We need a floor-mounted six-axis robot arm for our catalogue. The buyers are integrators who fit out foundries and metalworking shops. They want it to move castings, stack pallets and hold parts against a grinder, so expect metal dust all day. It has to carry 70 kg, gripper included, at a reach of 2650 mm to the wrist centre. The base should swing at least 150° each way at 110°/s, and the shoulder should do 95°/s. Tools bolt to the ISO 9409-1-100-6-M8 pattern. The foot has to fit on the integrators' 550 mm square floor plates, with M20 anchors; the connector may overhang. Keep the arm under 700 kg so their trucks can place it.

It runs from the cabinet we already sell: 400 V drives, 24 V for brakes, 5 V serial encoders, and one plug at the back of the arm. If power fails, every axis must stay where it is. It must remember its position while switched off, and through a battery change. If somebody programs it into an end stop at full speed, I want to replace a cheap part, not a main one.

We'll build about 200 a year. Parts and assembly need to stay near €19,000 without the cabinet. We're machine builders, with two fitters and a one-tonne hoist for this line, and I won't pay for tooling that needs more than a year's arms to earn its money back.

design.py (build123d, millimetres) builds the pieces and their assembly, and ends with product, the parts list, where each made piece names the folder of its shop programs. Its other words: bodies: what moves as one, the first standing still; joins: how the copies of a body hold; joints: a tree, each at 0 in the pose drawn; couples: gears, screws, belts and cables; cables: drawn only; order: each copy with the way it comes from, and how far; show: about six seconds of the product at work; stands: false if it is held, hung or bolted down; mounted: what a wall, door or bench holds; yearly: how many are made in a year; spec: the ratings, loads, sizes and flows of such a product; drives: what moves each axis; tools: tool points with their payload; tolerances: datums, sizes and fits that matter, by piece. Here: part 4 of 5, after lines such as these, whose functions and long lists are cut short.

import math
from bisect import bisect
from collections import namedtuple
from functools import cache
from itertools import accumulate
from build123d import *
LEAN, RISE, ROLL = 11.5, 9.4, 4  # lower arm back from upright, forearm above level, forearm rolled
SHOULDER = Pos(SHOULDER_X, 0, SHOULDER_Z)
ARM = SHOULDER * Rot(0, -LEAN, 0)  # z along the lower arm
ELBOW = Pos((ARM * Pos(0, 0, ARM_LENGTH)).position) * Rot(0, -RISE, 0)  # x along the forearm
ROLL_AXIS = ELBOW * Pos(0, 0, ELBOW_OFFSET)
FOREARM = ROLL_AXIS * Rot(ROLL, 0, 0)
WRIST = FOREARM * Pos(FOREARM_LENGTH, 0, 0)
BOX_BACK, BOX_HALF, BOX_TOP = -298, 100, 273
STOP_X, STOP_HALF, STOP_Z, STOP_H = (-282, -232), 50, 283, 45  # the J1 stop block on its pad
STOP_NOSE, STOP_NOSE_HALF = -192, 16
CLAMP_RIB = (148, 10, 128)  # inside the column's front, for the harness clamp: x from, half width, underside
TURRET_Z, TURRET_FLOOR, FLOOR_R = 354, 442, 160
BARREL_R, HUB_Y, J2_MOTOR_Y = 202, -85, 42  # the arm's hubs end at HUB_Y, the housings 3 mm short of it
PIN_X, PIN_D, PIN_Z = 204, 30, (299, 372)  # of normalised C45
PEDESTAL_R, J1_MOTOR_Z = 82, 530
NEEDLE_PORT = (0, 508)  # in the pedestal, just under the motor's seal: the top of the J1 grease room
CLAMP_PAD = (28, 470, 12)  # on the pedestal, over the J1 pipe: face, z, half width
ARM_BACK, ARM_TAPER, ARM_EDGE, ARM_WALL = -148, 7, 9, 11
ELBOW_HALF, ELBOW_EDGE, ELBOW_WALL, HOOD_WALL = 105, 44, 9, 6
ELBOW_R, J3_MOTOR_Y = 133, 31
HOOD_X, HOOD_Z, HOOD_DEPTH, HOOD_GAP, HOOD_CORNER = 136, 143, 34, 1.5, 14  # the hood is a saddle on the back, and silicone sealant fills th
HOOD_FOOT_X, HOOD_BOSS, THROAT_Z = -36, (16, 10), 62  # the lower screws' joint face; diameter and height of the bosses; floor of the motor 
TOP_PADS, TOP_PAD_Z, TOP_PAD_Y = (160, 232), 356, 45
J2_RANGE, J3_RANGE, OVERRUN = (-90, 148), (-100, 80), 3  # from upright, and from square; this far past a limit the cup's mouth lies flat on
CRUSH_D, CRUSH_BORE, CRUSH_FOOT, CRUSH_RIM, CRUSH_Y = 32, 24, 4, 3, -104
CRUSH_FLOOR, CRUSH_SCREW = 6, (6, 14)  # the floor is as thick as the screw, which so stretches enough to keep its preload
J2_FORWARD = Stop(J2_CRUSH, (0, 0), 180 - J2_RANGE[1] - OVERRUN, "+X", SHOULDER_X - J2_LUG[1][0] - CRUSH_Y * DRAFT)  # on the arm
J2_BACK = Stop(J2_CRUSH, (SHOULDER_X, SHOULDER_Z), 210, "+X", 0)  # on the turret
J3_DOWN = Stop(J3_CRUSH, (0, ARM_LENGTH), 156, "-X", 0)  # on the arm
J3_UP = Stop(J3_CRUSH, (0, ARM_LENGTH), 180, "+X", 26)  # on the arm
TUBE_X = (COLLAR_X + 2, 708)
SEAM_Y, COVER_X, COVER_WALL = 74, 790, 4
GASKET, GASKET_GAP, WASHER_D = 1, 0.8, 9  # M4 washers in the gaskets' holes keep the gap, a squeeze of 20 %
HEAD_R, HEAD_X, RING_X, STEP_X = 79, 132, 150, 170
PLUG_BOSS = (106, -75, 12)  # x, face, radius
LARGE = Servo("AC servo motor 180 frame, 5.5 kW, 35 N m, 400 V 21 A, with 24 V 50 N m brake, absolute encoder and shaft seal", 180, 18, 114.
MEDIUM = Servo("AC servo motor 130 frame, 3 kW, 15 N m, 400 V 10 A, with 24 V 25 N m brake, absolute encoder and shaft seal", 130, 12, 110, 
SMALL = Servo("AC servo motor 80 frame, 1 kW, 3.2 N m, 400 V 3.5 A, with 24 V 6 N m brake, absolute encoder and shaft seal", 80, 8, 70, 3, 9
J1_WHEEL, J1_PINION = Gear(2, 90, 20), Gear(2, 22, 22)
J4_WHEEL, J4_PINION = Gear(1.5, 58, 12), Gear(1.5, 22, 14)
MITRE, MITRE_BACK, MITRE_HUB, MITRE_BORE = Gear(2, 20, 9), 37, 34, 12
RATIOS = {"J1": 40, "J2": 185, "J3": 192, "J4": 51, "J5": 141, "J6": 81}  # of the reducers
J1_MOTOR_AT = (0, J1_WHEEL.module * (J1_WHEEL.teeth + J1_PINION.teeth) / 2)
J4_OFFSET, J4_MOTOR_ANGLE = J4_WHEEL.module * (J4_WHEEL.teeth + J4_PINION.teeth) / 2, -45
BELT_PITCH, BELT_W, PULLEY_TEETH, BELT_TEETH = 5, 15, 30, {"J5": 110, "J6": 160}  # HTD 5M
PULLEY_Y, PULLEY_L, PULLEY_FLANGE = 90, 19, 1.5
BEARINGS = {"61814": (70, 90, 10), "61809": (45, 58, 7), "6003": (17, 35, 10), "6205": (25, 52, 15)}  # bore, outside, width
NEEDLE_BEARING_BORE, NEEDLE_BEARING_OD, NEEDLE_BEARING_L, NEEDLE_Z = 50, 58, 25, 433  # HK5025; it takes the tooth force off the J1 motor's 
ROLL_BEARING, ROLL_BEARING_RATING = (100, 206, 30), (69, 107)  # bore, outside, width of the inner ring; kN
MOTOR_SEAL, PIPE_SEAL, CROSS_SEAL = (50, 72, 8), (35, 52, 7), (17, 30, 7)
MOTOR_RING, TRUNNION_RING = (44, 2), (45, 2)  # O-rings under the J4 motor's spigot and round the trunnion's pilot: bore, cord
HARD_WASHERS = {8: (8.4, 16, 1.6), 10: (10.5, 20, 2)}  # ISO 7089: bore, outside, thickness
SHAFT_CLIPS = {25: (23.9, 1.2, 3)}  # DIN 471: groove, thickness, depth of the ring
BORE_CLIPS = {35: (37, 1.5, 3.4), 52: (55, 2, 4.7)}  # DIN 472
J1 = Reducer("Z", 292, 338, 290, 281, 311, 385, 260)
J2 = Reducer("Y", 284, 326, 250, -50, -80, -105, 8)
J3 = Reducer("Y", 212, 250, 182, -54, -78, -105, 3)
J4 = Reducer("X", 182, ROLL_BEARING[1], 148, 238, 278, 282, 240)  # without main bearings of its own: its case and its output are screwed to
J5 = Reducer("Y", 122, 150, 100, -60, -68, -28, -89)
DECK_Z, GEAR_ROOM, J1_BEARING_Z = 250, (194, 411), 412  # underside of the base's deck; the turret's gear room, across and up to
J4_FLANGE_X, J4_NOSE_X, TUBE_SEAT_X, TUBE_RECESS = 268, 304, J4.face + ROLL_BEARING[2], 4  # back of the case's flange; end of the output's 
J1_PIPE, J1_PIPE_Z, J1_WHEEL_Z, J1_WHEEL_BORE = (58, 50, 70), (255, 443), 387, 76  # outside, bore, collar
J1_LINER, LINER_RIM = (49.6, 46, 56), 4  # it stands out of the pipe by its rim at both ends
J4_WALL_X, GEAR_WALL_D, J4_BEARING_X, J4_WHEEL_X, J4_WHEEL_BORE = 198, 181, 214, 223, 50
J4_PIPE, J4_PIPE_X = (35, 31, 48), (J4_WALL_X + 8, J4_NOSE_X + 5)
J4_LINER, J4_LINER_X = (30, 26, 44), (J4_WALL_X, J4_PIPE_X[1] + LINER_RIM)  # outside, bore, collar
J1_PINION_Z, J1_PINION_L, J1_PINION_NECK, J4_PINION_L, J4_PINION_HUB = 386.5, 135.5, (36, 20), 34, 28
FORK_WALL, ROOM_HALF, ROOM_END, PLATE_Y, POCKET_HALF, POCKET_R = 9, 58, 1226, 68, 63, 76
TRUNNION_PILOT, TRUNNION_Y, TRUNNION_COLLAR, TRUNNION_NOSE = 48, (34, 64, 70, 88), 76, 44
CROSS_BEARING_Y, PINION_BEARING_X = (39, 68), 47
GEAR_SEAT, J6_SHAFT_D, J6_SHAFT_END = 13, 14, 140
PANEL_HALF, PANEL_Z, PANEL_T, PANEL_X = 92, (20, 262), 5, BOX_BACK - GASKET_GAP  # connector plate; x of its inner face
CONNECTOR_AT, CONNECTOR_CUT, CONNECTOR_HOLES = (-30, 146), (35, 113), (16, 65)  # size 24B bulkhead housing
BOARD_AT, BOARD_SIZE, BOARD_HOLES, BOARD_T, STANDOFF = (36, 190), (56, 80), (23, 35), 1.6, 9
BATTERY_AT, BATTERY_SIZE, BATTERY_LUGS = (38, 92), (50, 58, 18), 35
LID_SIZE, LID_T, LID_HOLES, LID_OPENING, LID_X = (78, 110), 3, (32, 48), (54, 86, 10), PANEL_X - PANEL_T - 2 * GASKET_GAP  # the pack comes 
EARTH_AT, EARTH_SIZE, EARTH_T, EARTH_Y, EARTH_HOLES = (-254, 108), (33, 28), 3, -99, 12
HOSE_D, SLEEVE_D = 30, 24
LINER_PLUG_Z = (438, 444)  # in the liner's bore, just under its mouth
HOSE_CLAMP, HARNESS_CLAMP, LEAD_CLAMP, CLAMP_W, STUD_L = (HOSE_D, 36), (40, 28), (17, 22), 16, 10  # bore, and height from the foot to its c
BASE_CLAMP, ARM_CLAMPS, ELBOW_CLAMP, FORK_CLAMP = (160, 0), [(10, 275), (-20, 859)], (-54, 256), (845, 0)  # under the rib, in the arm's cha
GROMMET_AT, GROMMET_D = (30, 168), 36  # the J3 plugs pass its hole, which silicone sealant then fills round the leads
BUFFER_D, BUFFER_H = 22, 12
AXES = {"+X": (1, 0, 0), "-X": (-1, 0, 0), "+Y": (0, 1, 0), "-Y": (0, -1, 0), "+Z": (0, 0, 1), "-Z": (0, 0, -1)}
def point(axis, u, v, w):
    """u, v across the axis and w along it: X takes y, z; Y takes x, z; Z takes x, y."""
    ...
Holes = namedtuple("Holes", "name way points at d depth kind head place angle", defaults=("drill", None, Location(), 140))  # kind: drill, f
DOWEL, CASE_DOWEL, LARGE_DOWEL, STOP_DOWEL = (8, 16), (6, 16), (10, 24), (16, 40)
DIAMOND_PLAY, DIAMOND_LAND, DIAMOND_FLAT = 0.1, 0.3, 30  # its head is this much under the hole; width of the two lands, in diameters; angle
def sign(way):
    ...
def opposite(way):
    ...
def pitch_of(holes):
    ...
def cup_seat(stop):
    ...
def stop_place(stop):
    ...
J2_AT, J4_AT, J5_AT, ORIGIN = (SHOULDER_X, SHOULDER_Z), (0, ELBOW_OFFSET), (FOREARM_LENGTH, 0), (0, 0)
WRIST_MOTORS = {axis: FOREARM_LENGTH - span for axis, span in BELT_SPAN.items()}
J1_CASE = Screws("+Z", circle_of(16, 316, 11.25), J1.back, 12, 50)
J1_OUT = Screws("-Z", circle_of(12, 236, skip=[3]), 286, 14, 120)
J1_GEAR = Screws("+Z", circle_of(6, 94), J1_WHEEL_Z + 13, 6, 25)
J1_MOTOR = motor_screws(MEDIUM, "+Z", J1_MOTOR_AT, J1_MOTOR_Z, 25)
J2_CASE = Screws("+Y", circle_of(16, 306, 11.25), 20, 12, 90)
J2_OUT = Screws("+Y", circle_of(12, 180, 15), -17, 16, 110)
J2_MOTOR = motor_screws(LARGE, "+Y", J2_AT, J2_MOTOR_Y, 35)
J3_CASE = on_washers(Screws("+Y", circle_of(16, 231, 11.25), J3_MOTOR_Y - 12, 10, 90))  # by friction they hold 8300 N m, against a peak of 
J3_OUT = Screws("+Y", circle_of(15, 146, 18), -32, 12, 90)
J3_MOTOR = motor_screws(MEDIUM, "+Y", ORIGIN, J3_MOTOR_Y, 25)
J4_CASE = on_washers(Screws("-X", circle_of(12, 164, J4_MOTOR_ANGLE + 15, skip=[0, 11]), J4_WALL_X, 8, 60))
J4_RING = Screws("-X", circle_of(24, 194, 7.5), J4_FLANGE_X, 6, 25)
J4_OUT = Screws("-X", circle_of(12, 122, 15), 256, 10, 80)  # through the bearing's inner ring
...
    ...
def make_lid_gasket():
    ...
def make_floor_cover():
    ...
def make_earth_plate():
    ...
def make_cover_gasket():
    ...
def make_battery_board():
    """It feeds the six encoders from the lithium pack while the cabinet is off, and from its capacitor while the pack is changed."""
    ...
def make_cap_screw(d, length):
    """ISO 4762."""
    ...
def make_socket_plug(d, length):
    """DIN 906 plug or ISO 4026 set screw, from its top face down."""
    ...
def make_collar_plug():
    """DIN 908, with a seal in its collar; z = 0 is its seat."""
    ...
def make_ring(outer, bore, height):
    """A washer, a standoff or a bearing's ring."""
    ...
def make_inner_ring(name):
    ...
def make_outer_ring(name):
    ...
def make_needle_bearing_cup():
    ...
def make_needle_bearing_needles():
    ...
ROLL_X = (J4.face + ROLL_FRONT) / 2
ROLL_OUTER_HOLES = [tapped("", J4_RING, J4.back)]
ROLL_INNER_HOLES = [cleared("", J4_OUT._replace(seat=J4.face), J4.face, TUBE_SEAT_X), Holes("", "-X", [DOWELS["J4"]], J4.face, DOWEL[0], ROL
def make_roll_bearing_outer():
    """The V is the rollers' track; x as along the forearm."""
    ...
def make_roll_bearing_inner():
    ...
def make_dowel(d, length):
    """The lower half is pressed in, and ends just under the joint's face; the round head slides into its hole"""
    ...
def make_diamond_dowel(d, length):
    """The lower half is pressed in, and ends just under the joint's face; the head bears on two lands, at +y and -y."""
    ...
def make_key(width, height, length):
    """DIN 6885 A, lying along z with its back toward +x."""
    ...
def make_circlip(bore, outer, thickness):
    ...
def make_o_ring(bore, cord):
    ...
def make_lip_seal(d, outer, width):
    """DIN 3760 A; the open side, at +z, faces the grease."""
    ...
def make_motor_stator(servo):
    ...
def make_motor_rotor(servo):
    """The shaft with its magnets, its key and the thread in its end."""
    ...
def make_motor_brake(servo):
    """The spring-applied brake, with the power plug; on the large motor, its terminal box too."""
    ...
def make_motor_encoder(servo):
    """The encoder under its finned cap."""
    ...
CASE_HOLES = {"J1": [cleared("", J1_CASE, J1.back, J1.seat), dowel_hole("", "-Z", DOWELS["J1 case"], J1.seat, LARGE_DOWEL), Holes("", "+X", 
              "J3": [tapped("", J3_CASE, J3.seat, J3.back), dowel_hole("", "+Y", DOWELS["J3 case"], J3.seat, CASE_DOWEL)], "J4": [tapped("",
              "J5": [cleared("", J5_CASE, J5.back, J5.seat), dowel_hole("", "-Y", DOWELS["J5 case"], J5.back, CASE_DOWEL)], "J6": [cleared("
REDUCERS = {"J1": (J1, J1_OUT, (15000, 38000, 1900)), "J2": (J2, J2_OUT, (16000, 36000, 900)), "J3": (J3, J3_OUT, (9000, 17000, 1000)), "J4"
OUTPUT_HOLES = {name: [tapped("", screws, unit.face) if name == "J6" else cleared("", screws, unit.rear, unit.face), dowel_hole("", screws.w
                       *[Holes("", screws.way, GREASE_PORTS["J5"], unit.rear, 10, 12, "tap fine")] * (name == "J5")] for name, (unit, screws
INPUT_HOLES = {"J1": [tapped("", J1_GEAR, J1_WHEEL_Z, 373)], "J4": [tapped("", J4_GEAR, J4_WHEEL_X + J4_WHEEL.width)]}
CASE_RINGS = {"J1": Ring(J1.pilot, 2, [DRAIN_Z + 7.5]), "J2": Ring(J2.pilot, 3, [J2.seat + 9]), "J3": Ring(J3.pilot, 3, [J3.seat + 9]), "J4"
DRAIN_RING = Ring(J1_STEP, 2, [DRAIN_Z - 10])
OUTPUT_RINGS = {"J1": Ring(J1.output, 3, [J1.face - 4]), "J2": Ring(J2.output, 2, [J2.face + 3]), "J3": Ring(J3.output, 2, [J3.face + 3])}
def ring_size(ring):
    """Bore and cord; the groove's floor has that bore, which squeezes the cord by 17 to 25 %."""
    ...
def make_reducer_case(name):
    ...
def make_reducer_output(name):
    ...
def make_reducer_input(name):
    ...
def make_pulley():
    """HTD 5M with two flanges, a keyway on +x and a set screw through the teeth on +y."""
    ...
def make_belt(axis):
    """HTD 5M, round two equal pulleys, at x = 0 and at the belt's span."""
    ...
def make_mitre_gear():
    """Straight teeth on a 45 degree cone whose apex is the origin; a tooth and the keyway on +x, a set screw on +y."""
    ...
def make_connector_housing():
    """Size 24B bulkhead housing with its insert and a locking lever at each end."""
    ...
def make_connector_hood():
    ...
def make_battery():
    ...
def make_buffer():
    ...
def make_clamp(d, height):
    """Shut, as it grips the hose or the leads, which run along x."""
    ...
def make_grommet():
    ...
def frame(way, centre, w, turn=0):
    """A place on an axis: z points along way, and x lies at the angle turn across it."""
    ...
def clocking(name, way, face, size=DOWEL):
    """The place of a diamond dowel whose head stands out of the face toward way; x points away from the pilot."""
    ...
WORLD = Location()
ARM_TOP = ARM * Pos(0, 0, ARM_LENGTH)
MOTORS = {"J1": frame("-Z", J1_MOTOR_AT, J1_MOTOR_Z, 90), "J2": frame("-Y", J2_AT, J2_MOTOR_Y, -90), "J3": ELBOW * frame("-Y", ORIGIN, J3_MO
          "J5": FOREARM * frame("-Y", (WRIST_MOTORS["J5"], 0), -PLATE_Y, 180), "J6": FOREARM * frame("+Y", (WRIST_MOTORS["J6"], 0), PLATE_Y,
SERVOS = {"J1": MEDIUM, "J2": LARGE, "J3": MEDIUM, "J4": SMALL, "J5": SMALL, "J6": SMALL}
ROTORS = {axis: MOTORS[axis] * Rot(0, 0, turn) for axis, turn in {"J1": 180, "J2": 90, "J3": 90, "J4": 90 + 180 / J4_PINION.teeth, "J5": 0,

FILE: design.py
CASES = {"J1": WORLD, "J2": SHOULDER, "J3": ELBOW, "J4": ROLL_AXIS, "J5": WRIST, "J6": WRIST}
OUTPUTS = {"J1": WORLD, "J2": ARM, "J3": ARM_TOP, "J4": FOREARM, "J5": WRIST, "J6": WRIST}
CROSS = WRIST * frame("+Y", ORIGIN, 0)
PINION = WRIST * frame("+X", ORIGIN, 0, 180 / MITRE.teeth)
J4_PINION_AT = ROTORS["J4"] * Pos(0, 0, 4)

PULLEYS = [ROTORS["J5"] * Pos(0, 0, PULLEY_Y - PLATE_Y), WRIST * frame("-Y", ORIGIN, -PULLEY_Y), ROTORS["J6"] * Pos(0, 0, PULLEY_Y - PLATE_Y), CROSS * Pos(0, 0, PULLEY_Y)]
BELT_Y = PULLEY_Y + PULLEY_L / 2
CONNECTOR = frame("-X", CONNECTOR_AT, PANEL_X - PANEL_T)
BOARD = frame("+X", BOARD_AT, PANEL_X + STANDOFF)
CLAMPS = [*[ARM * frame("-Y", p, ARM_BACK - ARM_WALL, turn) for p, turn in zip(ARM_CLAMPS, (89, 94))], ELBOW * frame("-X", ELBOW_CLAMP, J4_WALL_X)]
HARNESS_CLAMPS = [frame("-Z", BASE_CLAMP, CLAMP_RIB[2], 90), frame("-Y", (0, CLAMP_PAD[1]), CLAMP_PAD[0], 90)]
FLIP = Rot(180, 0, 0)
SCREWS = {  # name: body, coordinates, screws
    "J1 case screw": ("base", WORLD, J1_CASE), "J1 output screw": ("turret", WORLD, J1_OUT), "J1 wheel screw": ("J1 input", WORLD, J1_GEAR), "J1 motor screw": ("turret", WORLD, J1_MOTOR),
    "J1 pinion screw": ("J1 rotor", Pos(*J1_MOTOR_AT, J1_PINION_Z), J1_PINION_SCREW), "J2 case screw": ("turret", SHOULDER, J2_CASE), "J2 output screw": ("arm", ARM, J2_OUT), "J2 motor screw": ("turret", WORLD, J2_MOTOR),
    "J3 case screw": ("elbow", ELBOW, J3_CASE), "J3 output screw": ("arm", ARM_TOP, J3_OUT), "J3 motor screw": ("elbow", ELBOW, J3_MOTOR),
    "J4 case screw": ("elbow", ROLL_AXIS, J4_CASE), "J4 bearing screw": ("elbow", ROLL_AXIS, J4_RING), "J4 output screw": ("forearm", FOREARM, J4_OUT), "J4 wheel screw": ("J4 input", ROLL_AXIS, J4_GEAR), "J4 motor screw": ("elbow", ELBOW, J4_MOTOR),
    "Fork screw": ("forearm", FOREARM, FORK_SCREWS), "J5 case screw": ("forearm", WRIST, J5_CASE), "J5 output screw": ("tilt", WRIST, J5_OUT), "Trunnion screw": ("tilt", WRIST, TRUNNION_SCREWS),
    "J6 case screw": ("tilt", WRIST, J6_CASE), "Flange screw": ("flange", WRIST, J6_OUT), "J5 motor screw": ("forearm", MOTORS["J5"], WRIST_MOTOR_SCREWS), "J6 motor screw": ("forearm", MOTORS["J6"], WRIST_MOTOR_SCREWS),
    "J5 plate screw": ("forearm", FOREARM, PLATE_SCREWS["J5"]), "J6 plate screw": ("forearm", FOREARM, PLATE_SCREWS["J6"]), "Near cover screw": ("forearm", FOREARM, COVER_SCREWS["-Y"]), "Far cover screw": ("forearm", FOREARM, COVER_SCREWS["+Y"]),
    "Hood screw": ("elbow", ELBOW, HOOD_SCREWS[HOOD_X]), "Hood foot screw": ("elbow", ELBOW, HOOD_SCREWS[HOOD_FOOT_X]),
    "Stop screw": ("base", WORLD, STOP_SCREWS), "Pin screw": ("turret", WORLD, PIN_SCREW), "Panel screw": ("base", WORLD, PANEL_SCREWS), "Connector screw": ("base", WORLD, CONNECTOR_SCREWS),
    "Board screw": ("base", WORLD, BOARD_SCREWS), "Battery screw": ("base", WORLD, BATTERY_SCREWS), "Earth screw": ("base", WORLD, EARTH_SCREWS), "Earth stud": ("base", WORLD, BOND_SCREW),
    "Base earth stud": ("base", WORLD, BASE_BOND), "Arm earth stud": ("arm", ARM, ARM_BOND), "Lid screw": ("base", WORLD, LID_SCREWS), "Floor cover screw": ("base", WORLD, FLOOR_SCREWS)}
WASHED = {name + " screw": name + " washer" for name in ("J3 case", "J4 case", "Fork")}  # the loaded screws whose heads would bear on aluminium
DOWEL_PLACES = [*[OUTPUTS[name] * clocking(name, way, REDUCERS[name][0].face) for name, way in zip(REDUCERS, ("+Z", "-Y", "-Y", "+X", "+Y", "+X"))],
                FOREARM * clocking("fork", "+X", TUBE_X[1]), FOREARM * clocking("J4", "-X", TUBE_SEAT_X)]
CASE_DOWELS = [WRIST * clocking("J5 case", "-Y", J5.seat, CASE_DOWEL), ELBOW * clocking("J3 case", "+Y", J3.seat, CASE_DOWEL)]
GREASE_PLUGS = [*[frame("+Z", p, TURRET_FLOOR + 1) for p in GREASE_PORTS["turret"]], *[frame("+Y", p, J2_MOTOR_Y) for p in GREASE_PORTS["shoulder"]], *[ELBOW * frame("+Y", p, J3_MOTOR_Y) for p in GREASE_PORTS["elbow"]],
                WRIST * frame("-Y", (PLUG_BOSS[0], 0), PLUG_BOSS[1]), WRIST * frame("-X", WRIST_OUTLET, WRIST_OUTLET_X + 1), ELBOW * frame("+Z", J4_INLET, TOP_PAD_Z), ELBOW * frame("+Y", J4_OUTLET, J4_OUTLET_Y),
                *[WRIST * frame("-Y", p, J5.rear) for p in GREASE_PORTS["J5"]], frame("+Y", NEEDLE_PORT, J1_MOTOR_AT[1] + PEDESTAL_R)]
BUFFERS = [frame(way, (STOP_BUFFER[0], STOP_Z + STOP_BUFFER[1]), sign(way) * STOP_NOSE_HALF) for way in ("-Y", "+Y")]
CRUSH_CUPS = [link * stop_place(stop) * frame(stop.way, (CRUSH_Y, stop.cup.r), cup_seat(stop)) for link, stop in ((ARM, J2_FORWARD), (WORLD, J2_BACK), (ARM, J3_DOWN), (ARM, J3_UP))]
SET_SCREWS = [*[p * frame("+Y", (0, PULLEY_L / 2), SMALL.shaft / 2 + 6) for p in PULLEYS], *[p * frame("+Y", (0, MITRE_BACK - 6), MITRE_BORE / 2 + 6) for p in (CROSS, PINION)], J4_PINION_AT * frame("+Y", (0, 6), SMALL.shaft / 2 + 6)]


def screws(name):
    _, place, s = SCREWS[name]
    return [place * frame(s.way, p, s.seat) * make_cap_screw(s.d, s.length) for p in s.points]


def washers(name):
    _, place, s = SCREWS[name]
    bore, outer, thickness = HARD_WASHERS[s.d]
    return [place * frame(opposite(s.way), p, s.seat) * make_ring(outer, bore, thickness) for p in s.points]


def at_each(places, piece):
    return [place * piece for place in places]


def motors(servo, make, places=MOTORS):
    return at_each([places[axis] for axis in MOTORS if SERVOS[axis] is servo], make(servo))


def rings(name, ring=None):
    ring = ring or CASE_RINGS[name]
    return [CASES[name] * frame("+" + REDUCERS[name][0].axis, ORIGIN, w) * make_o_ring(*ring_size(ring)) for w in ring.places]


if __name__ == "__main__":
    thin_bearings = [Pos(0, 0, J1_BEARING_Z), CROSS * Pos(0, 0, TRUNNION_Y[1] - BEARINGS["61814"][2])]
    cross_bearings = [CROSS * Pos(0, 0, y) for y in CROSS_BEARING_Y]
    j4_bearing, pinion_bearing = ROLL_AXIS * frame("+X", ORIGIN, J4_BEARING_X), PINION * Pos(0, 0, PINION_BEARING_X)
    assembly = Compound(children=[
        make_base(),  # Base-1
        make_turret(),  # Turret-1
        ARM * make_lower_arm(),  # Lower arm-1
        ELBOW * make_elbow_housing(),  # Elbow housing-1
        ELBOW * make_elbow_hood(),  # Elbow hood-1
        FOREARM * make_forearm_tube(),  # Forearm tube-1
        FOREARM * make_fork(),  # Fork-1
        *at_each([FOREARM * FLIP, FOREARM], make_side_cover()),  # Side cover
        *at_each([FOREARM * frame(way, ORIGIN, sign(way) * SEAM_Y) for way in ("-Y", "+Y")], make_cover_gasket()),  # Cover gasket
        WRIST * make_tilt_housing(),  # Tilt housing-1
        WRIST * frame("+X", ORIGIN, 0) * make_wrist_ring(),  # Wrist ring-1
        WRIST * frame("+X", ORIGIN, 0) * make_tool_flange(),  # Tool flange-1
        Pos(0, 0, J1_WHEEL_Z) * make_j1_wheel(),  # J1 wheel-1
        frame("+Z", J1_MOTOR_AT, J1_PINION_Z, -90) * make_j1_pinion(),  # J1 pinion-1
        Pos(0, 0, J1_PIPE_Z[0]) * make_j1_pipe(),  # J1 pipe-1
        Pos(0, 0, J1_PIPE_Z[0] - LINER_RIM) * make_j1_liner(),  # J1 liner-1
        Pos(0, 0, LINER_PLUG_Z[0]) * make_liner_plug(),  # Liner plug-1
        ROLL_AXIS * frame("-X", ORIGIN, J4_WHEEL_X + J4_WHEEL.width, J4_MOTOR_ANGLE) * make_j4_wheel(),  # J4 wheel-1
        J4_PINION_AT * make_j4_pinion(),  # J4 pinion-1
        FOREARM * frame("-X", ORIGIN, J4_PIPE_X[1]) * make_j4_pipe(),  # J4 pipe-1
        ROLL_AXIS * frame("+X", ORIGIN, J4_LINER_X[0]) * make_j4_liner(),  # J4 liner-1
        CROSS * make_trunnion(),  # Trunnion-1
        CROSS * make_cross_shaft(),  # Cross shaft-1
        PINION * make_pinion_shaft(),  # Pinion shaft-1
        *at_each([MOTORS["J5"], MOTORS["J6"]], make_motor_plate()),  # Motor plate
        Pos(0, 0, STOP_Z) * make_stop_block(),  # Stop block-1
        Pos(PIN_X, 0, PIN_Z[0]) * make_stop_pin(),  # Stop pin-1
        *at_each(CRUSH_CUPS[:2], make_j2_crush_cup()),  # J2 crush cup
        *at_each(CRUSH_CUPS[2:], make_j3_crush_cup()),  # J3 crush cup
        frame("+X", ORIGIN, PANEL_X - PANEL_T) * make_connector_plate(),  # Connector plate-1
        frame("+X", ORIGIN, BOX_BACK - GASKET) * make_panel_gasket(),  # Panel gasket-1
        frame("+X", BATTERY_AT, LID_X - LID_T) * make_battery_lid(),  # Battery lid-1
        frame("+X", BATTERY_AT, LID_X) * make_lid_gasket(),  # Lid gasket-1
        Pos(0, 0, FLOOR_SCREWS.seat) * make_floor_cover(),  # Floor cover-1
        frame("-Y", EARTH_AT, EARTH_Y) * make_earth_plate(),  # Earth plate-1
        BOARD * make_battery_board(),  # Battery board-1
        CASES["J1"] * make_reducer_case("J1"),  # J1 reducer case-1
        OUTPUTS["J1"] * make_reducer_output("J1"),  # J1 reducer output-1
        CASES["J1"] * make_reducer_input("J1"),  # J1 reducer input-1
        CASES["J2"] * make_reducer_case("J2"),  # J2 reducer case-1
        OUTPUTS["J2"] * make_reducer_output("J2"),  # J2 reducer output-1
        CASES["J2"] * make_reducer_input("J2"),  # J2 reducer input-1
        CASES["J3"] * make_reducer_case("J3"),  # J3 reducer case-1
        OUTPUTS["J3"] * make_reducer_output("J3"),  # J3 reducer output-1
        CASES["J3"] * make_reducer_input("J3"),  # J3 reducer input-1
        CASES["J4"] * make_reducer_case("J4"),  # J4 reducer case-1
        OUTPUTS["J4"] * make_reducer_output("J4"),  # J4 reducer output-1
        CASES["J4"] * make_reducer_input("J4"),  # J4 reducer input-1
        CASES["J5"] * make_reducer_case("J5"),  # J5 reducer case-1
        OUTPUTS["J5"] * make_reducer_output("J5"),  # J5 reducer output-1
        CASES["J5"] * make_reducer_input("J5"),  # J5 reducer input-1
        CASES["J6"] * make_reducer_case("J6"),  # J6 reducer case-1
        OUTPUTS["J6"] * make_reducer_output("J6"),  # J6 reducer output-1
        WRIST * Rot(180 / MITRE.teeth, 0, 0) * make_reducer_input("J6"),  # J6 reducer input-1
        *motors(LARGE, make_motor_stator),  # Large motor stator
        *motors(LARGE, make_motor_rotor, ROTORS),  # Large motor rotor
        *motors(LARGE, make_motor_brake),  # Large motor brake
        *motors(LARGE, make_motor_encoder),  # Large motor encoder
        *motors(MEDIUM, make_motor_stator),  # Medium motor stator
        *motors(MEDIUM, make_motor_rotor, ROTORS),  # Medium motor rotor
        *motors(MEDIUM, make_motor_brake),  # Medium motor brake
        *motors(MEDIUM, make_motor_encoder),  # Medium motor encoder
        *motors(SMALL, make_motor_stator),  # Small motor stator
        *motors(SMALL, make_motor_rotor, ROTORS),  # Small motor rotor
        *motors(SMALL, make_motor_brake),  # Small motor brake
        *motors(SMALL, make_motor_encoder),  # Small motor encoder
        *at_each(PULLEYS, make_pulley()),  # Pulley
        FOREARM * frame("-Y", (WRIST_MOTORS["J5"], 0), -BELT_Y) * make_belt("J5"),  # J5 belt-1
        FOREARM * frame("+Y", (WRIST_MOTORS["J6"], 0), BELT_Y) * make_belt("J6"),  # J6 belt-1
        *at_each([CROSS, PINION], make_mitre_gear()),  # Mitre gear
        *at_each(thin_bearings, make_inner_ring("61814")),  # Bearing 61814 inner
        *at_each(thin_bearings, make_outer_ring("61814")),  # Bearing 61814 outer
        j4_bearing * make_inner_ring("61809"),  # Bearing 61809 inner-1
        j4_bearing * make_outer_ring("61809"),  # Bearing 61809 outer-1
        FOREARM * make_roll_bearing_inner(),  # Roll bearing inner-1
        ROLL_AXIS * make_roll_bearing_outer(),  # Roll bearing outer-1
        *at_each(cross_bearings, make_inner_ring("6003")),  # Bearing 6003 inner
        *at_each(cross_bearings, make_outer_ring("6003")),  # Bearing 6003 outer
        pinion_bearing * make_inner_ring("6205"),  # Bearing 6205 inner-1
        pinion_bearing * make_outer_ring("6205"),  # Bearing 6205 outer-1
        Pos(*J1_MOTOR_AT, NEEDLE_Z) * make_needle_bearing_cup(),  # Needle bearing cup-1
        Pos(*J1_MOTOR_AT, NEEDLE_Z) * make_needle_bearing_needles(),  # Needle bearing needles-1
        PINION * Pos(0, 0, PINION_BEARING_END) * make_circlip(SHAFT_CLIPS[25][0], SHAFT_CLIPS[25][0] + 2 * SHAFT_CLIPS[25][2], SHAFT_CLIPS[25][1]),  # Circlip 25-1
        CROSS * Pos(0, 0, CROSS_BEARING_Y[0] - BORE_CLIPS[35][1]) * make_circlip(BORE_CLIPS[35][0] - 2 * BORE_CLIPS[35][2], *BORE_CLIPS[35][:2]),  # Circlip 35-1
        PINION * Pos(0, 0, PINION_BEARING_END) * make_circlip(BORE_CLIPS[52][0] - 2 * BORE_CLIPS[52][2], *BORE_CLIPS[52][:2]),  # Circlip 52-1
        *at_each([p * Pos(MITRE_BORE / 2 - 0.6 * GEAR_KEY[1], 0, GEAR_KEY_Z) for p in (CROSS, PINION)], make_key(*GEAR_KEY)),  # Gear key
        *at_each([p * Pos(d / 2 - 0.6 * PULLEY_KEY[1], 0, z) for p, d, z in ((CROSS, SMALL.shaft, PULLEY_KEY_Z), (PINION, J6_SHAFT_D, J6_KEY_Z))], make_key(*PULLEY_KEY)),  # Shaft key
        *at_each(SET_SCREWS, make_socket_plug(5, 6)),  # Set screw
        *at_each([MOTORS[axis] * Pos(0, 0, SERVOS[axis].pilot_h + 0.5) for axis in ("J1", "J2", "J3")], make_lip_seal(*MOTOR_SEAL)),  # Motor seal
        ROLL_AXIS * frame("+X", ORIGIN, J4_BEARING_X - PIPE_SEAL[2] - 0.5) * make_lip_seal(*PIPE_SEAL),  # Pipe seal-1
        CROSS * Pos(0, 0, TRUNNION_Y[3]) * FLIP * make_lip_seal(*CROSS_SEAL),  # Cross shaft seal-1
        CROSS * Pos(0, 0, TRUNNION_RING_Y) * make_o_ring(*TRUNNION_RING),  # Trunnion O-ring-1
        Pos(0, 0, J1_PIPE_Z[0] + J1_PIPE_RING) * make_o_ring(J1_PIPE[0] - 4, 2.5),  # Pipe O-ring-1
        MOTORS["J4"] * Pos(0, 0, SMALL.pilot_h + 0.4 * MOTOR_RING[1]) * make_o_ring(*MOTOR_RING),  # Motor O-ring-1
        *rings("J1", OUTPUT_RINGS["J1"]),  # Turret O-ring
        *rings("J2", OUTPUT_RINGS["J2"]),  # J2 hub O-ring
        *rings("J3", OUTPUT_RINGS["J3"]),  # J3 hub O-ring
        *rings("J1"),  # J1 O-ring
        *rings("J1", DRAIN_RING),  # Drain O-ring
        *rings("J2"),  # J2 O-ring
        *rings("J3"),  # J3 O-ring
        *rings("J4"),  # J4 O-ring
        *rings("J5"),  # J5 O-ring
        *rings("J6"),  # J6 O-ring
        *at_each(DOWEL_PLACES, make_diamond_dowel(*DOWEL)),  # Dowel
        *at_each(CASE_DOWELS, make_diamond_dowel(*CASE_DOWEL)),  # Case dowel
        clocking("J1 case", "+Z", J1.seat, LARGE_DOWEL) * make_diamond_dowel(*LARGE_DOWEL),  # Large dowel-1
        *at_each([frame("+Z", p, STOP_Z - STOP_DOWEL[1] / 2) for p in STOP_DOWELS], make_dowel(*STOP_DOWEL)),  # Stop dowel
        *at_each(GREASE_PLUGS, make_socket_plug(10, 8)),  # Grease plug
        *at_each([frame("+X", (0, DRAIN_Z), DRAIN_X), ELBOW * frame("+X", ELBOW_PLUG, ELBOW_PLUG_X)], make_collar_plug()),  # Large plug
        *at_each(BUFFERS, make_buffer()),  # Buffer
        *at_each(CLAMPS, make_clamp(*HOSE_CLAMP)),  # Hose clamp
        *at_each(HARNESS_CLAMPS, make_clamp(*HARNESS_CLAMP)),  # Harness clamp
        FOREARM * frame("+Y", FORK_CLAMP, -ROOM_HALF) * make_clamp(*LEAD_CLAMP),  # Lead clamp-1
        ELBOW * frame("+Y", GROMMET_AT, ELBOW_HALF) * make_grommet(),  # Grommet-1
        CONNECTOR * make_connector_housing(),  # Connector housing-1
        CONNECTOR * make_connector_hood(),  # Connector hood-1
        frame("+X", BATTERY_AT, LID_X) * make_battery(),  # Battery-1
        *at_each([frame("+X", p, PANEL_X - PANEL_T) for p in BOARD_SCREWS.points], make_ring(4.2, 3, PANEL_T + STANDOFF)),  # Standoff
        *at_each([place * frame(s.way, p, s.seat - sign(s.way)) for _, place, s in map(SCREWS.get, ("J5 plate screw", "J6 plate screw", "Earth stud", "Base earth stud", "Arm earth stud")) for p in s.points], make_ring(10, 5.3, 1)),  # Washer
        *at_each([*[FOREARM * frame(way, p, sign(way) * SEAM_Y) for way in ("-Y", "+Y") for p in COVER_POINTS], *[frame("-X", p, BOX_BACK) for p in PANEL_SCREWS.points], *[frame("+X", p, x) for x in (LID_X + GASKET_GAP, LID_X) for p in LID_SCREWS.points]], make_ring(WASHER_D, 4.3, GASKET_GAP)),  # Gasket washer
        *washers("J3 case screw"),  # J3 case washer
        *washers("J4 case screw"),  # J4 case washer
        *washers("Fork screw"),  # Fork washer
        *screws("J1 case screw"),  # J1 case screw
        *screws("J1 output screw"),  # J1 output screw
        *screws("J1 wheel screw"),  # J1 wheel screw
        *screws("J1 motor screw"),  # J1 motor screw
        *screws("J1 pinion screw"),  # J1 pinion screw
        *screws("J2 case screw"),  # J2 case screw
        *screws("J2 output screw"),  # J2 output screw
        *screws("J2 motor screw"),  # J2 motor screw
        *screws("J3 case screw"),  # J3 case screw
        *screws("J3 output screw"),  # J3 output screw
        *screws("J3 motor screw"),  # J3 motor screw
        *screws("J4 case screw"),  # J4 case screw
        *screws("J4 bearing screw"),  # J4 bearing screw
        *screws("J4 output screw"),  # J4 output screw
        *screws("J4 wheel screw"),  # J4 wheel screw
        *screws("J4 motor screw"),  # J4 motor screw
        *screws("Fork screw"),  # Fork screw
        *screws("J5 case screw"),  # J5 case screw
        *screws("J5 output screw"),  # J5 output screw
        *screws("Trunnion screw"),  # Trunnion screw
        *screws("J6 case screw"),  # J6 case screw
        *screws("Flange screw"),  # Flange screw
        *screws("J5 motor screw"),  # J5 motor screw
        *screws("J6 motor screw"),  # J6 motor screw
        *screws("J5 plate screw"),  # J5 plate screw
        *screws("J6 plate screw"),  # J6 plate screw
        *screws("Near cover screw"),  # Near cover screw
        *screws("Far cover screw"),  # Far cover screw
        *screws("Hood screw"),  # Hood screw

        *screws("Hood foot screw"),  # Hood foot screw
        *screws("Stop screw"),  # Stop screw
        *screws("Pin screw"),  # Pin screw
        *at_each([p * Pos(0, 0, CRUSH_FLOOR) for p in CRUSH_CUPS], make_cap_screw(*CRUSH_SCREW)),  # Cup screw
        *screws("Panel screw"),  # Panel screw
        *screws("Connector screw"),  # Connector screw
        *screws("Board screw"),  # Board screw
        *screws("Battery screw"),  # Battery screw
        *screws("Earth screw"),  # Earth screw
        *screws("Earth stud"),  # Earth stud
        *screws("Base earth stud"),  # Base earth stud
        *screws("Arm earth stud"),  # Arm earth stud
        *screws("Lid screw"),  # Lid screw
        *screws("Floor cover screw"),  # Floor cover screw
    ])


# ================================================================ the product
def place(location, *xyz):
    return [round(v, 3) for v in (location * Pos(*xyz)).position]


def way(location, *xyz):
    return [round(v, 6) for v in ((location * Pos(*xyz)).position - location.position).normalized()]


def copies(*names):
    """Every copy of these sets of screws."""
    return [f"{name}-{k + 1}" for name in names for k in range(len(SCREWS[name][2].points))]


def washer_copies(*names):
    return [f"{WASHED[name]}-{k + 1}" for name in names if name in WASHED for k in range(len(SCREWS[name][2].points))]


def some(name, *numbers):
    return [f"{name}-{k}" for k in numbers]


def threads(cuts):
    return [{"male": False, "d": h.d, "pitch": pitch_of(h), "from": list(point(h.way[1], *p, h.at)), "to": list(point(h.way[1], *p, h.at - sign(h.way) * (h.depth - 2 * pitch_of(h) * (h.kind == "tap through"))))}
            for h in cuts if h.kind.startswith("tap") for p in h.points]


def stud(d, pitch, z0, z1):
    return [{"male": True, "d": d, "pitch": pitch, "from": [0, 0, z0], "to": [0, 0, z1]}]


def made(name, material, finish):
    return {name: {"folder": name.lower().replace(" ", "_"), "material": material, "finish": finish}}


def bought(name, what, material, finish, grams, **more):
    return {name: {"bought": what, "material": material, "finish": finish, "grams": grams, **more}}


WHITE, GREY, MOTOR_GREY = "#f2f2f4 paint", "#7d8592 paint", "#3c3d44 paint"
MOTOR_COPIES = {"J1": ("Medium", 1), "J2": ("Large", 1), "J3": ("Medium", 2), "J4": ("Small", 1), "J5": ("Small", 2), "J6": ("Small", 3)}
TORQUES = {"J1": (1900, 4900, 110), "J2": (4900, 12000, 95), "J3": (1960, 4900, 110), "J4": (340, 850, 180), "J5": (350, 880, 180), "J6": (190, 480, 260)}  # rated and peak N m: motor x ratio x 0.8, within the reducer's rating; degrees a second


def motor(axis, *parts):
    size, number = MOTOR_COPIES[axis]
    return [f"{size} motor {part}-{number}" for part in parts or ("stator", "rotor", "brake", "encoder")]


def reducer(axis, *parts):
    return [f"{axis} reducer {part}-1" for part in parts or ("case", "output", "input")]


def bearing(name, number=1):
    return [f"Bearing {name} inner-{number}", f"Bearing {name} outer-{number}"]


PIECES = [
    made("Base", "ductile iron", GREY), *[made(name, "ductile iron", WHITE) for name in ("Turret", "Lower arm", "Tilt housing")],
    # The foundry delivers the elbow housing, the tube and the fork heat-treated, as A356-T6
    *[made(name, "aluminium A356", WHITE) for name in ("Elbow housing", "Elbow hood", "Forearm tube", "Fork", "Side cover")],
    *[made(name, "silicone", "#f2f2f4 rubber") for name in ("Cover gasket", "Panel gasket", "Liner plug")], made("Wrist ring", "steel C45", WHITE), made("Tool flange", "alloy steel 42CrMo4", "nickel"),
    *[made(name, "case-hardening steel 16MnCr5", "steel") for name in ("J1 wheel", "J1 pinion", "J4 wheel", "J4 pinion")],
    *[made(name, "steel C45", "steel") for name in ("J1 pipe", "J4 pipe", "Trunnion")], *[made(name, "alloy steel 42CrMo4", "steel") for name in ("Cross shaft", "Pinion shaft")],
    made("Stop block", "steel C45", GREY), made("Stop pin", "steel C45", "zinc steel"), *[made(name, "mild steel S235", GREY) for name in ("Connector plate", "Floor cover")], made("Earth plate", "mild steel S235", "zinc steel"),
    made("Motor plate", "mild steel S235", "zinc steel"), bought("Battery board", "circuit board {} x {} x {}, made to drawing and fitted with a 1 F 5.5 V capacitor and a 100 ohm resistor".format(*BOARD_SIZE, BOARD_T), "FR4", "green", 22),
    made("Battery lid", "mild steel S235", GREY), made("Lid gasket", "silicone", "#f2f2f4 rubber"), *[made(name, "acetal (POM)", "white plastic") for name in ("J1 liner", "J4 liner")],
    *[made(name, "mild steel S235", "zinc steel") for name in ("J2 crush cup", "J3 crush cup")],  # from bar with a certificate of 280 to 320 MPa yield
    *[bought(f"{axis} reducer {part}", f"{'hollow ' * (axis in ('J1', 'J4'))}cycloidal reducer {unit.flange} mm, ratio {RATIOS[axis]}, {TORQUES[axis][0]} N m, {'without main bearings, with' if axis == 'J4' else 'with main bearings and'} lip seals",
             "bearing steel", "steel", grams, threads=threads(holes.get(axis, [])))
      for axis, (unit, _, masses) in REDUCERS.items() for part, grams, holes in zip(("case", "output", "input"), masses, (CASE_HOLES, OUTPUT_HOLES, INPUT_HOLES))],
    *[bought(f"{size} motor {part}", servo.name, "steel", "steel" if part == "rotor" else MOTOR_GREY, grams, threads=threads([Holes("", "+Z", [ORIGIN], servo.shaft_l, 8, 24, "tap")] * (part == "rotor" and servo is MEDIUM)))
      for size, servo in (("Large", LARGE), ("Medium", MEDIUM), ("Small", SMALL)) for part, grams in zip(("stator", "rotor", "brake", "encoder"), servo.grams)],
    bought("Pulley", f"timing pulley HTD 5M, {PULLEY_TEETH} teeth, 15 mm belt, bore 16, keyway", "aluminium 6061", "aluminium", 80, threads=threads([Holes("", "+Y", [(0, PULLEY_L / 2)], 22, 5, 14, "tap")])),
    *[bought(f"{axis} belt", f"timing belt round-tooth 5 mm, 15 wide, endless, {teeth * BELT_PITCH} long, {teeth} teeth", "rubber", "black rubber", teeth / 4, flexible=True) for axis, teeth in BELT_TEETH.items()],
    bought("Mitre gear", "mitre gear module 2, 20 teeth, hardened, bore 12, keyway", "steel", "blackened steel", 130, threads=threads([Holes("", "+Y", [(0, MITRE_BACK - 6)], MITRE_HUB / 2, 5, 11, "tap")])),
    *[bought(f"Bearing {name} {ring}", "ball bearing {}-2RS, {} x {} x {}".format(name, *BEARINGS[name]), "bearing steel", "ground steel", grams) for name, grams in (("61814", 70), ("61809", 20)) for ring in ("inner", "outer")],
    *[{f"Bearing {name} {ring}": {"bought": f"BEARING {name}"}} for name in ("6003", "6205") for ring in ("inner", "outer")],
    *[bought("Roll bearing " + ring, "crossed roller bearing {} x {} x {}, bolted, sealed and preloaded, C {} kN, C0 {} kN".format(*ROLL_BEARING, *ROLL_BEARING_RATING), "bearing steel", "ground steel", grams, threads=threads(holes))
      for ring, grams, holes in (("inner", 2700, ROLL_INNER_HOLES), ("outer", 2300, ROLL_OUTER_HOLES))],
    *[bought("Needle bearing " + part, f"drawn cup needle bearing HK5025, {NEEDLE_BEARING_BORE} x {NEEDLE_BEARING_OD} x {NEEDLE_BEARING_L}", "bearing steel", "steel", grams) for part, grams in (("cup", 49.5), ("needles", 40.5))],
    *[bought(f"Circlip {d}", f"{kind} {d} x {sizes[1]}", "spring steel", "blackened steel", round(d * d / 270, 1), flexible=True) for kind, clips in (("shaft circlip DIN 471", SHAFT_CLIPS), ("bore circlip DIN 472", BORE_CLIPS)) for d, sizes in clips.items()],
    *[bought(name, "parallel key DIN 6885 A {} x {} x {}".format(*key), "steel C45", "steel", key[0] - 2) for name, key in (("Gear key", GEAR_KEY), ("Shaft key", PULLEY_KEY))],
    *[bought(name, "rotary shaft seal {} x {} x {}, type A, fkm".format(*seal), "rubber FKM", "black rubber", grams) for name, seal, grams in (("Motor seal", MOTOR_SEAL, 35), ("Pipe seal", PIPE_SEAL, 18), ("Cross shaft seal", CROSS_SEAL, 7))],
    {"Pipe O-ring": {"bought": f"ORING {J1_PIPE[0] - 4}x2.5"}, "Motor O-ring": {"bought": "ORING {}x{}".format(*MOTOR_RING)}, "Trunnion O-ring": {"bought": "ORING {}x{}".format(*TRUNNION_RING)}},
    *[{name + " O-ring": {"bought": "ORING {}x{}".format(*ring_size(ring))}} for name, ring in [*CASE_RINGS.items(), ("Drain", DRAIN_RING), *zip(("Turret", "J2 hub", "J3 hub"), OUTPUT_RINGS.values())]],
    *[bought(washer, "hardened washer ISO 7089 M{}, {} x {} x {}, 300 HV".format(d, *HARD_WASHERS[d]), "steel", "blackened steel", round(d ** 3 / 280, 1)) for name, washer in WASHED.items() for d in [SCREWS[name][2].d]],
    *[bought(name, f"diamond dowel pin {d} x {length}, hardened and ground, shank p6, head {d - DIAMOND_PLAY:g}", "steel", "ground steel", round(d * d * length / 195, 1))
      for name, (d, length) in (("Dowel", DOWEL), ("Case dowel", CASE_DOWEL), ("Large dowel", LARGE_DOWEL))],
    bought("Stop dowel", "round-head dowel pin {} x {}, hardened and ground, shank p6, head f7".format(*STOP_DOWEL), "hardened steel, 60 HRC", "ground steel", 62),
    {"Set screw": {"bought": "ISO4026 M5x6"}, "Cup screw": {"bought": "ISO4762 M{}x{}".format(*CRUSH_SCREW), "finish": "zinc steel"}, "Standoff": {"bought": f"STANDOFF M3x{PANEL_T + STANDOFF}"}, "Washer": {"bought": "ISO7089 M5"}, "Gasket washer": {"bought": "ISO7089 M4"}},
    bought("Grease plug", "taper screw plug DIN906 M10x1, steel, hexagon socket 5", "steel", "zinc steel", 4, threads=stud(10, 1, 0, -8)), bought("Large plug", "grease drain plug DIN 908 M16x1.5, collar with captive seal, steel, for an 8 mm hexagon key", "steel", "zinc steel", 24, threads=stud(16, 1.5, 0, -10)),
    bought("Buffer", f"rubber stop buffer {BUFFER_D} x {BUFFER_H}, steel stud M6 x 10", "steel and rubber", "black rubber", 14, threads=stud(6, 1, 0, -10)),
    bought("Hose clamp", f"snap-shut conduit clamp {HOSE_D} mm, steel stud M6 x {STUD_L}", "PA6", "black plastic", 16, threads=stud(6, 1, 0, -STUD_L)),
    *[bought(name, f"snap-shut cable clamp {size[0]} mm with a soft lining, steel stud M6 x {STUD_L}", "PA6", "black plastic", grams, threads=stud(6, 1, 0, -STUD_L)) for name, size, grams in (("Harness clamp", HARNESS_CLAMP, 18), ("Lead clamp", LEAD_CLAMP, 10))],
    bought("Grommet", f"slit rubber grommet for a {GROMMET_D} hole in a {ELBOW_WALL} wall", "rubber EPDM", "black rubber", 14),
    *[bought("Connector " + part, "heavy-duty connector size 24B, modular, 500 V 40 A power, 24 V brake and encoder contacts, two levers", "aluminium", "#b4bcc8 paint", grams) for part, grams in (("housing", 420), ("hood", 480))],
    bought("Battery", "lithium battery pack 3.6 V, three ER14505 cells in a holder, with protection and plug", "ABS", "blue plastic", 75),
    *[{name: {"bought": f"ISO4762 M{s.d}x{s.length}", "finish": WHITE if s.points is COVER_POINTS else "zinc steel" if s.d < 8 else "blackened steel"}} for name, (_, _, s) in SCREWS.items()]]

FIXED, NEEDLE_PARTS = ("stator", "brake", "encoder"), ["Needle bearing cup-1", "Needle bearing needles-1"]
BODIES = {
    "base": ["Base-1"],
    "turret": ["Turret-1", *reducer("J1", "output"), *reducer("J2", "case"), *motor("J1", *FIXED), *motor("J2", *FIXED), "J1 pipe-1", "Pipe O-ring-1", "Turret O-ring-1", "J2 O-ring-1", "Bearing 61814 outer-1", *NEEDLE_PARTS, "Stop pin-1", "Dowel-1", *some("Motor seal", 1, 2), *some("Grease plug", 1, 2, 3, 4, 13),
               "J1 liner-1", "Liner plug-1", "Harness clamp-2", "J2 crush cup-2", "Cup screw-2"],
    "arm": ["Lower arm-1", *reducer("J2", "output"), *reducer("J3", "output"), *some("Dowel", 2, 3), "J2 crush cup-1", *some("J3 crush cup", 1, 2), *some("Cup screw", 1, 3, 4), *some("Hose clamp", 1, 2), "J2 hub O-ring-1", "J3 hub O-ring-1", "Washer-11"],
    "elbow": ["Elbow housing-1", "Elbow hood-1", *reducer("J3", "case"), *reducer("J4", "case"), *motor("J3", *FIXED), *motor("J4", *FIXED), "J3 O-ring-1", "J4 O-ring-1", "Motor seal-3", "Pipe seal-1", "Bearing 61809 outer-1", *some("Grease plug", 5, 6, 9, 10), "Large plug-2", "Motor O-ring-1", "Hose clamp-3", "Grommet-1",
              "Case dowel-2", "Roll bearing outer-1", "J4 liner-1"],
    "forearm": ["Forearm tube-1", "Fork-1", *reducer("J4", "output"), *reducer("J5", "case"), *motor("J5", *FIXED), *motor("J6", *FIXED), "J4 pipe-1", "J5 O-ring-1", "J5 belt-1", "J6 belt-1", "Bearing 61814 outer-2", *some("Dowel", 4, 7, 8),
                "Roll bearing inner-1", "Case dowel-1", "Lead clamp-1", *some("Side cover", 1, 2), *some("Cover gasket", 1, 2), *some("Motor plate", 1, 2), *some("Washer", *range(1, 9)), *some("Gasket washer", *range(1, 21))],
    "tilt": ["Tilt housing-1", "Wrist ring-1", "Trunnion-1", *reducer("J5", "output"), *reducer("J6", "case"), "J6 O-ring-1", "Bearing 61814 inner-2", *some("Bearing 6003 outer", 1, 2), "Bearing 6205 outer-1", "Circlip 35-1", "Circlip 52-1", "Dowel-5",
             *some("Grease plug", 7, 8, 11, 12), "Cross shaft seal-1", "Trunnion O-ring-1"],
    "flange": ["Tool flange-1", *reducer("J6", "output"), "Dowel-6"],
    "J1 input": [*reducer("J1", "input"), "J1 wheel-1", "Bearing 61814 inner-1"], "J1 rotor": [*motor("J1", "rotor"), "J1 pinion-1"],
    "J2 input": [*reducer("J2", "input"), *motor("J2", "rotor")], "J3 input": [*reducer("J3", "input"), *motor("J3", "rotor")],
    "J4 input": [*reducer("J4", "input"), "J4 wheel-1", "Bearing 61809 inner-1"], "J4 rotor": [*motor("J4", "rotor"), "J4 pinion-1", "Set screw-7"],
    "J5 input": [*reducer("J5", "input"), "Pulley-2", "Set screw-2"], "J5 rotor": [*motor("J5", "rotor"), "Pulley-1", "Set screw-1"],
    "J6 input": [*reducer("J6", "input"), "Pinion shaft-1", "Mitre gear-2", "Gear key-2", "Shaft key-2", "Set screw-6", "Bearing 6205 inner-1", "Circlip 25-1"],
    "cross shaft": ["Cross shaft-1", "Mitre gear-1", "Pulley-4", "Gear key-1", "Shaft key-1", *some("Set screw", 4, 5), *some("Bearing 6003 inner", 1, 2)],
    "J6 rotor": [*motor("J6", "rotor"), "Pulley-3", "Set screw-3"]}

X, Y, Z = (1, 0, 0), (0, 1, 0), (0, 0, 1)
BACK, NEAR, DOWN = (-1, 0, 0), (0, -1, 0), (0, 0, -1)


def hinge(name, on, moves, location, at, axis, limits=None):
    return {"name": name, "type": "hinge", "on": on, "moves": moves, "at": place(location, *at), "axis": way(location, *axis), **({"range": limits} if limits else {})}


JOINTS = [
    hinge("J1", "base", "turret", WORLD, (0, 0, J1.back), Z, [-165, 165]),
    hinge("J2", "turret", "arm", SHOULDER, (0, J2.seat, 0), Y, [LEAN + limit for limit in J2_RANGE]),
    hinge("J3", "arm", "elbow", ELBOW, (0, J3.seat, 0), Y, [RISE - LEAN + limit for limit in J3_RANGE]),
    hinge("J4", "elbow", "forearm", ROLL_AXIS, (ROLL_X, 0, 0), X, [-180 - ROLL, 180 - ROLL]),
    hinge("J5", "forearm", "tilt", WRIST, (0, 0, 0), Y, [-120, 120]),
    hinge("J6", "tilt", "flange", WRIST, (RING_X, 0, 0), X, [-360, 360]),
    *[hinge(name, on, name, location, at, axis) for name, on, location, at, axis in (
        ("J1 input", "turret", WORLD, (0, 0, J1.face), Z), ("J1 rotor", "turret", MOTORS["J1"], (0, 0, 0), DOWN), ("J2 input", "turret", SHOULDER, (0, 0, 0), Y), ("J3 input", "elbow", ELBOW, (0, 0, 0), Y),
        ("J4 input", "elbow", ROLL_AXIS, (J4.seat, 0, 0), X), ("J4 rotor", "elbow", MOTORS["J4"], (0, 0, 0), Z), ("J5 input", "forearm", WRIST, (0, J5.seat, 0), Y), ("J5 rotor", "forearm", MOTORS["J5"], (0, 0, 0), DOWN),
        ("J6 input", "tilt", PINION, (0, 0, PINION_BEARING_END), Z), ("cross shaft", "tilt", CROSS, (0, 0, CROSS_BEARINGS_END), Z), ("J6 rotor", "forearm", MOTORS["J6"], (0, 0, 0), Z))]]

COUPLES = [
    *[{"follows": axis + " input", "drive": axis, "ratio": ratio * (-1 if axis in ("J1", "J3") else 1), "between": reducer(axis, "input", "output"), "unit": True} for axis, ratio in RATIOS.items()],
    *[{"follows": axis + " rotor", "drive": axis + " input", "ratio": -wheel.teeth / pinion.teeth, "between": [axis + " pinion-1", axis + " wheel-1"]} for axis, wheel, pinion in (("J1", J1_WHEEL, J1_PINION), ("J4", J4_WHEEL, J4_PINION))],
    {"follows": "J5 rotor", "drive": "J5 input", "between": some("Pulley", 1, 2), "belt": "J5 belt-1"},
    {"follows": "cross shaft", "drive": "J6 input", "ratio": -1, "between": some("Mitre gear", 1, 2)},
    {"follows": "J6 rotor", "drive": "cross shaft", "between": some("Pulley", 3, 4), "belt": "J6 belt-1"}]

JOINS = [[a, b, "glue"] for a, b in (  # slip fits with retaining compound; on the bearings it is the kind that comes apart cold
    ("J1 pipe-1", "J1 reducer output-1"), ("J4 pipe-1", "J4 reducer output-1"), ("Bearing 61814 outer-1", "Turret-1"), ("Bearing 61814 outer-2", "Fork-1"))]
JOINS += [[a, b, "press"] for a, b in (
    ("Needle bearing cup-1", "Turret-1"), ("Bearing 61814 inner-1", "J1 reducer input-1"), ("Bearing 61809 inner-1", "J4 reducer input-1"), ("Bearing 61814 inner-2", "Trunnion-1"),
    ("Bearing 6003 inner-1", "Cross shaft-1"), ("Bearing 6003 inner-2", "Cross shaft-1"), ("Bearing 6205 inner-1", "Pinion shaft-1"),
    ("Motor seal-1", "Turret-1"), ("Motor seal-2", "Turret-1"), ("Motor seal-3", "Elbow housing-1"), ("Pipe seal-1", "Elbow housing-1"), ("Dowel-7", "Forearm tube-1"), ("Dowel-8", "Forearm tube-1"),
    ("Large dowel-1", "Base-1"), ("Case dowel-2", "J3 reducer case-1"), ("J4 liner-1", "Elbow housing-1"),
    ("Cross shaft seal-1", "Trunnion-1"), ("Case dowel-1", "Fork-1"), ("Stop dowel-1", "Base-1"), ("Stop dowel-2", "Base-1"),
    *[(f"Dowel-{k}", f"J{k} reducer output-1") for k in range(1, 7)], *[(copy, "Connector plate-1") for copy in some("Standoff", 1, 2, 3, 4)])]
JOINS += [["J1 liner-1", "J1 pipe-1", "rests"], ["Liner plug-1", "J1 liner-1", "press"]]


def put(names, location=None, direction=None, travel=None):
    return {"put": [names] if isinstance(names, str) else names, **({"from": way(location, *direction), "travel": travel} if location is not None else {})}


def screw_in(*names, more=5):
    return [put(each, location, AXES[s.way], s.length + more) for name in names for _, location, s in [SCREWS[name]] for each in (washer_copies(name), copies(name)) if each]


def stretched(name):
    return {"put": [name], "in_place": "opened"}


def group(name, *steps):
    return {"group": name, "steps": list(steps)}


def set_screw(number):
    return put(f"Set screw-{number}", SET_SCREWS[number - 1], Z, 14)


def by_way_of(copy, location, *moves):
    """Straight moves from its place outward, along the axes of these coordinates."""
    return {"put": [copy], "path": [place(Location((0, 0, 0), location.orientation), *move) for move in moves]}


def crush_cup(copy, number):
    return [put(copy, CRUSH_CUPS[number - 1], Z, 15), put(f"Cup screw-{number}", CRUSH_CUPS[number - 1], Z, 60)]


def fork_screw(number):
    """With its washer on it, in through the fork's far window and back along the arm."""
    name, (_, z) = f"fork screw {number}", FORK_SCREWS.points[number - 1]
    return [group(name, put(f"Fork screw-{number}"), put(f"Fork washer-{number}", FOREARM, BACK, FORK_SCREWS.length + 5)), by_way_of("@" + name, FOREARM, (175, 0, 0), (0, 170, -z))]


def wrist_motor(axis, number):
    at, pulley = MOTORS[axis], 2 * number - 1
    return [group(axis + " motor", put(motor(axis)), put(f"Pulley-{pulley}", at, Z, 25), set_screw(pulley), put(f"Motor plate-{number}", at, Z, 45), *screw_in(axis + " motor screw")),
            put(f"@{axis} motor", at, Z, 170), put(some("Washer", *range(4 * number - 3, 4 * number + 1)), at, Z, 10), *screw_in(axis + " plate screw"), stretched(axis + " belt-1")]


ORDER = [
    put("Base-1"), put("Large dowel-1", WORLD, Z, 90),
    # The centre gears of the two hollow reducers come loose, and stand on the press's table while their bearings go on
    group("J1 centre gear", put(reducer("J1", "input")), put("J1 wheel-1", WORLD, Z, 70), *screw_in("J1 wheel screw"), put(bearing("61814"), WORLD, Z, 45)),
    group("J1 drive", put(reducer("J1", "case", "output")), put("Dowel-1", WORLD, Z, 20), put("@J1 centre gear", WORLD, Z, 70), put("J1 pipe-1", WORLD, DOWN, 200), put("J1 liner-1", WORLD, Z, 200),
          *map(stretched, ["J1 O-ring-1", "Drain O-ring-1", "Turret O-ring-1", "Pipe O-ring-1"])),
    put("@J1 drive", WORLD, Z, 120), *screw_in("J1 case screw"),
    group("turret", put("Turret-1"), put(NEEDLE_PARTS, WORLD, DOWN, 110), put("Motor seal-1", WORLD, Z, 25), put("Motor seal-2", WORLD, Y, 25), put("Stop pin-1", WORLD, DOWN, 85), *screw_in("Pin screw"),
          put(some("Grease plug", 1, 2), WORLD, Z, 12), put(some("Grease plug", 3, 4, 13), WORLD, Y, 12), *crush_cup("J2 crush cup-2", 2), put("Harness clamp-2", WORLD, NEAR, 220)),
    put("@turret", WORLD, Z, 110), *screw_in("J1 output screw"),
    group("stop", put("Stop block-1"), put("Buffer-1", WORLD, NEAR, 15), put("Buffer-2", WORLD, Y, 15)), put(some("Stop dowel", 1, 2), WORLD, Z, 25), put("@stop", WORLD, Z, 25), *screw_in("Stop screw"), put("Large plug-1", WORLD, X, 15),
    *[group(axis + " drive", put(reducer(axis)), put(f"Dowel-{axis[1]}", ARM, NEAR, 20), stretched(axis + " O-ring-1"), stretched(axis + " hub O-ring-1"), *[put("Case dowel-2", ARM, Y, 70)] * (axis == "J3")) for axis in ("J2", "J3")],
    group("lower arm", put("Lower arm-1"), *crush_cup("J2 crush cup-1", 1), *crush_cup("J3 crush cup-1", 3), *crush_cup("J3 crush cup-2", 4),
          by_way_of("Hose clamp-1", ARM, (0, -14, 0), (0, 0, -110), (0, -100, 0)), by_way_of("Hose clamp-2", ARM, (0, -14, 0), (0, 0, 75), (0, -100, 0)),
          put("Washer-11", ARM, NEAR, 90), *screw_in("Arm earth stud", more=85), put("@J2 drive", ARM, Y, 40), put("@J3 drive", ARM, Y, 40), *screw_in("J2 output screw", "J3 output screw")),
    put("@lower arm", WORLD, NEAR, 260), *screw_in("J2 case screw"),
    group("J1 motor", put(motor("J1")), put("J1 pinion-1", WORLD, DOWN, 60), *screw_in("J1 pinion screw")), put("@J1 motor", WORLD, Z, 160), *screw_in("J1 motor screw"),
    put(motor("J2"), WORLD, Y, 100), *screw_in("J2 motor screw"),
    group("elbow", put("Elbow housing-1"), put("Motor seal-3", ELBOW, Y, 25), put("Pipe seal-1", ELBOW, X, 60), put(some("Grease plug", 5, 6, 10), ELBOW, Y, 20), put("Grease plug-9", ELBOW, Z, 12),
          put("Large plug-2", ELBOW, X, 20), put("Grommet-1", ELBOW, Y, 15)),
    put("@elbow", ELBOW, Y, 160), *screw_in("J3 case screw"), put(motor("J3"), ELBOW, Y, 150), *screw_in("J3 motor screw"),
    group("J4 centre gear", put(reducer("J4", "input")), put("J4 wheel-1", FOREARM, BACK, 45), *screw_in("J4 wheel screw"), put(bearing("61809"), FOREARM, BACK, 30)),
    group("J4 drive", put(reducer("J4", "case", "output")), put("J4 pipe-1", FOREARM, X, 125), put("Dowel-4", FOREARM, X, 40), put(["Roll bearing inner-1", "Roll bearing outer-1"], FOREARM, X, 40), *screw_in("J4 bearing screw", more=35), stretched("J4 O-ring-1")),
    group("forearm", put("Fork-1"), put("Case dowel-1", FOREARM, NEAR, 25), group("tube", put("Forearm tube-1"), put("Dowel-7", FOREARM, X, 20), put("Dowel-8", FOREARM, BACK, 65)), put("@tube", FOREARM, BACK, 20),
          *[step for k in range(len(FORK_SCREWS.points)) for step in fork_screw(k + 1)], put("Lead clamp-1", FOREARM, Y, 150),
          put("@J4 drive", FOREARM, BACK, 65), *screw_in("J4 output screw"), put("@J4 centre gear", FOREARM, BACK, 70)),
    put("@forearm", FOREARM, X, 75), *screw_in("J4 case screw"), put("J4 liner-1", ELBOW, BACK, 330), put("Hose clamp-3", ELBOW, BACK, 200), put("Motor O-ring-1", ELBOW, BACK, 200),
    group("J4 motor", put(motor("J4")), put("J4 pinion-1", ELBOW, X, 40), set_screw(7)), put("@J4 motor", ELBOW, BACK, 330), *screw_in("J4 motor screw"),
    group("pinion shaft", put("Pinion shaft-1"), put(bearing("6205"), PINION, Z, 100), stretched("Circlip 25-1"), put("Gear key-2", PINION, X, 10), put("Shaft key-2", PINION, X, 10), put("Mitre gear-2", PINION, DOWN, 30), set_screw(6)),
    group("J6 drive", put(reducer("J6")), put("Dowel-6", WRIST, X, 20), stretched("J6 O-ring-1")),
    group("wrist", put("Tilt housing-1"), put("@pinion shaft", WRIST, X, 130), stretched("Circlip 52-1"), put("@J6 drive", WRIST, X, 40), put("Wrist ring-1", WRIST, X, 55), *screw_in("J6 case screw"),
          put("Tool flange-1", WRIST, X, 15), *screw_in("Flange screw"), put("Grease plug-7", WRIST, NEAR, 12), put("Grease plug-8", WRIST, BACK, 12)),
    put("@wrist", WRIST, X, 190),
    group("J5 drive", put(reducer("J5")), put("Dowel-5", WRIST, Y, 20), stretched("J5 O-ring-1"), put(some("Grease plug", 11, 12), WRIST, NEAR, 12), put("Pulley-2", WRIST, NEAR, 25), set_screw(2)),
    put("@J5 drive", WRIST, NEAR, 70),
    group("cross shaft", put("Cross shaft-1"), put(bearing("6003", 1), CROSS, DOWN, 45), put(bearing("6003", 2), CROSS, Z, 50), put("Gear key-1", CROSS, X, 10)),
    group("trunnion", put("Trunnion-1"), put(bearing("61814", 2), CROSS, DOWN, 40), put("@cross shaft", CROSS, DOWN, 80), stretched("Circlip 35-1"), put("Mitre gear-1", CROSS, DOWN, 30), set_screw(5),
          put("Cross shaft seal-1", CROSS, Z, 35), put("Shaft key-1", CROSS, X, 10), stretched("Trunnion O-ring-1")),
    # The reducer and the trunnion find their line in the play of their pilots before any of their screws is tightened
    put("@trunnion", WRIST, Y, 75), *screw_in("J5 case screw", "J5 output screw", "Trunnion screw"), put("Pulley-4", CROSS, Z, 25), set_screw(4),
    *wrist_motor("J5", 1), *wrist_motor("J6", 2),
    *[put(names, FOREARM, side, 50) for k, side in ((1, NEAR), (2, Y)) for names in (f"Cover gasket-{k}", some("Gasket washer", *range(10 * k - 9, 10 * k + 1)), f"Side cover-{k}")], *screw_in("Near cover screw", "Far cover screw"),
    put("Elbow hood-1", ELBOW, BACK, 200), *screw_in("Hood screw", "Hood foot screw", more=80),
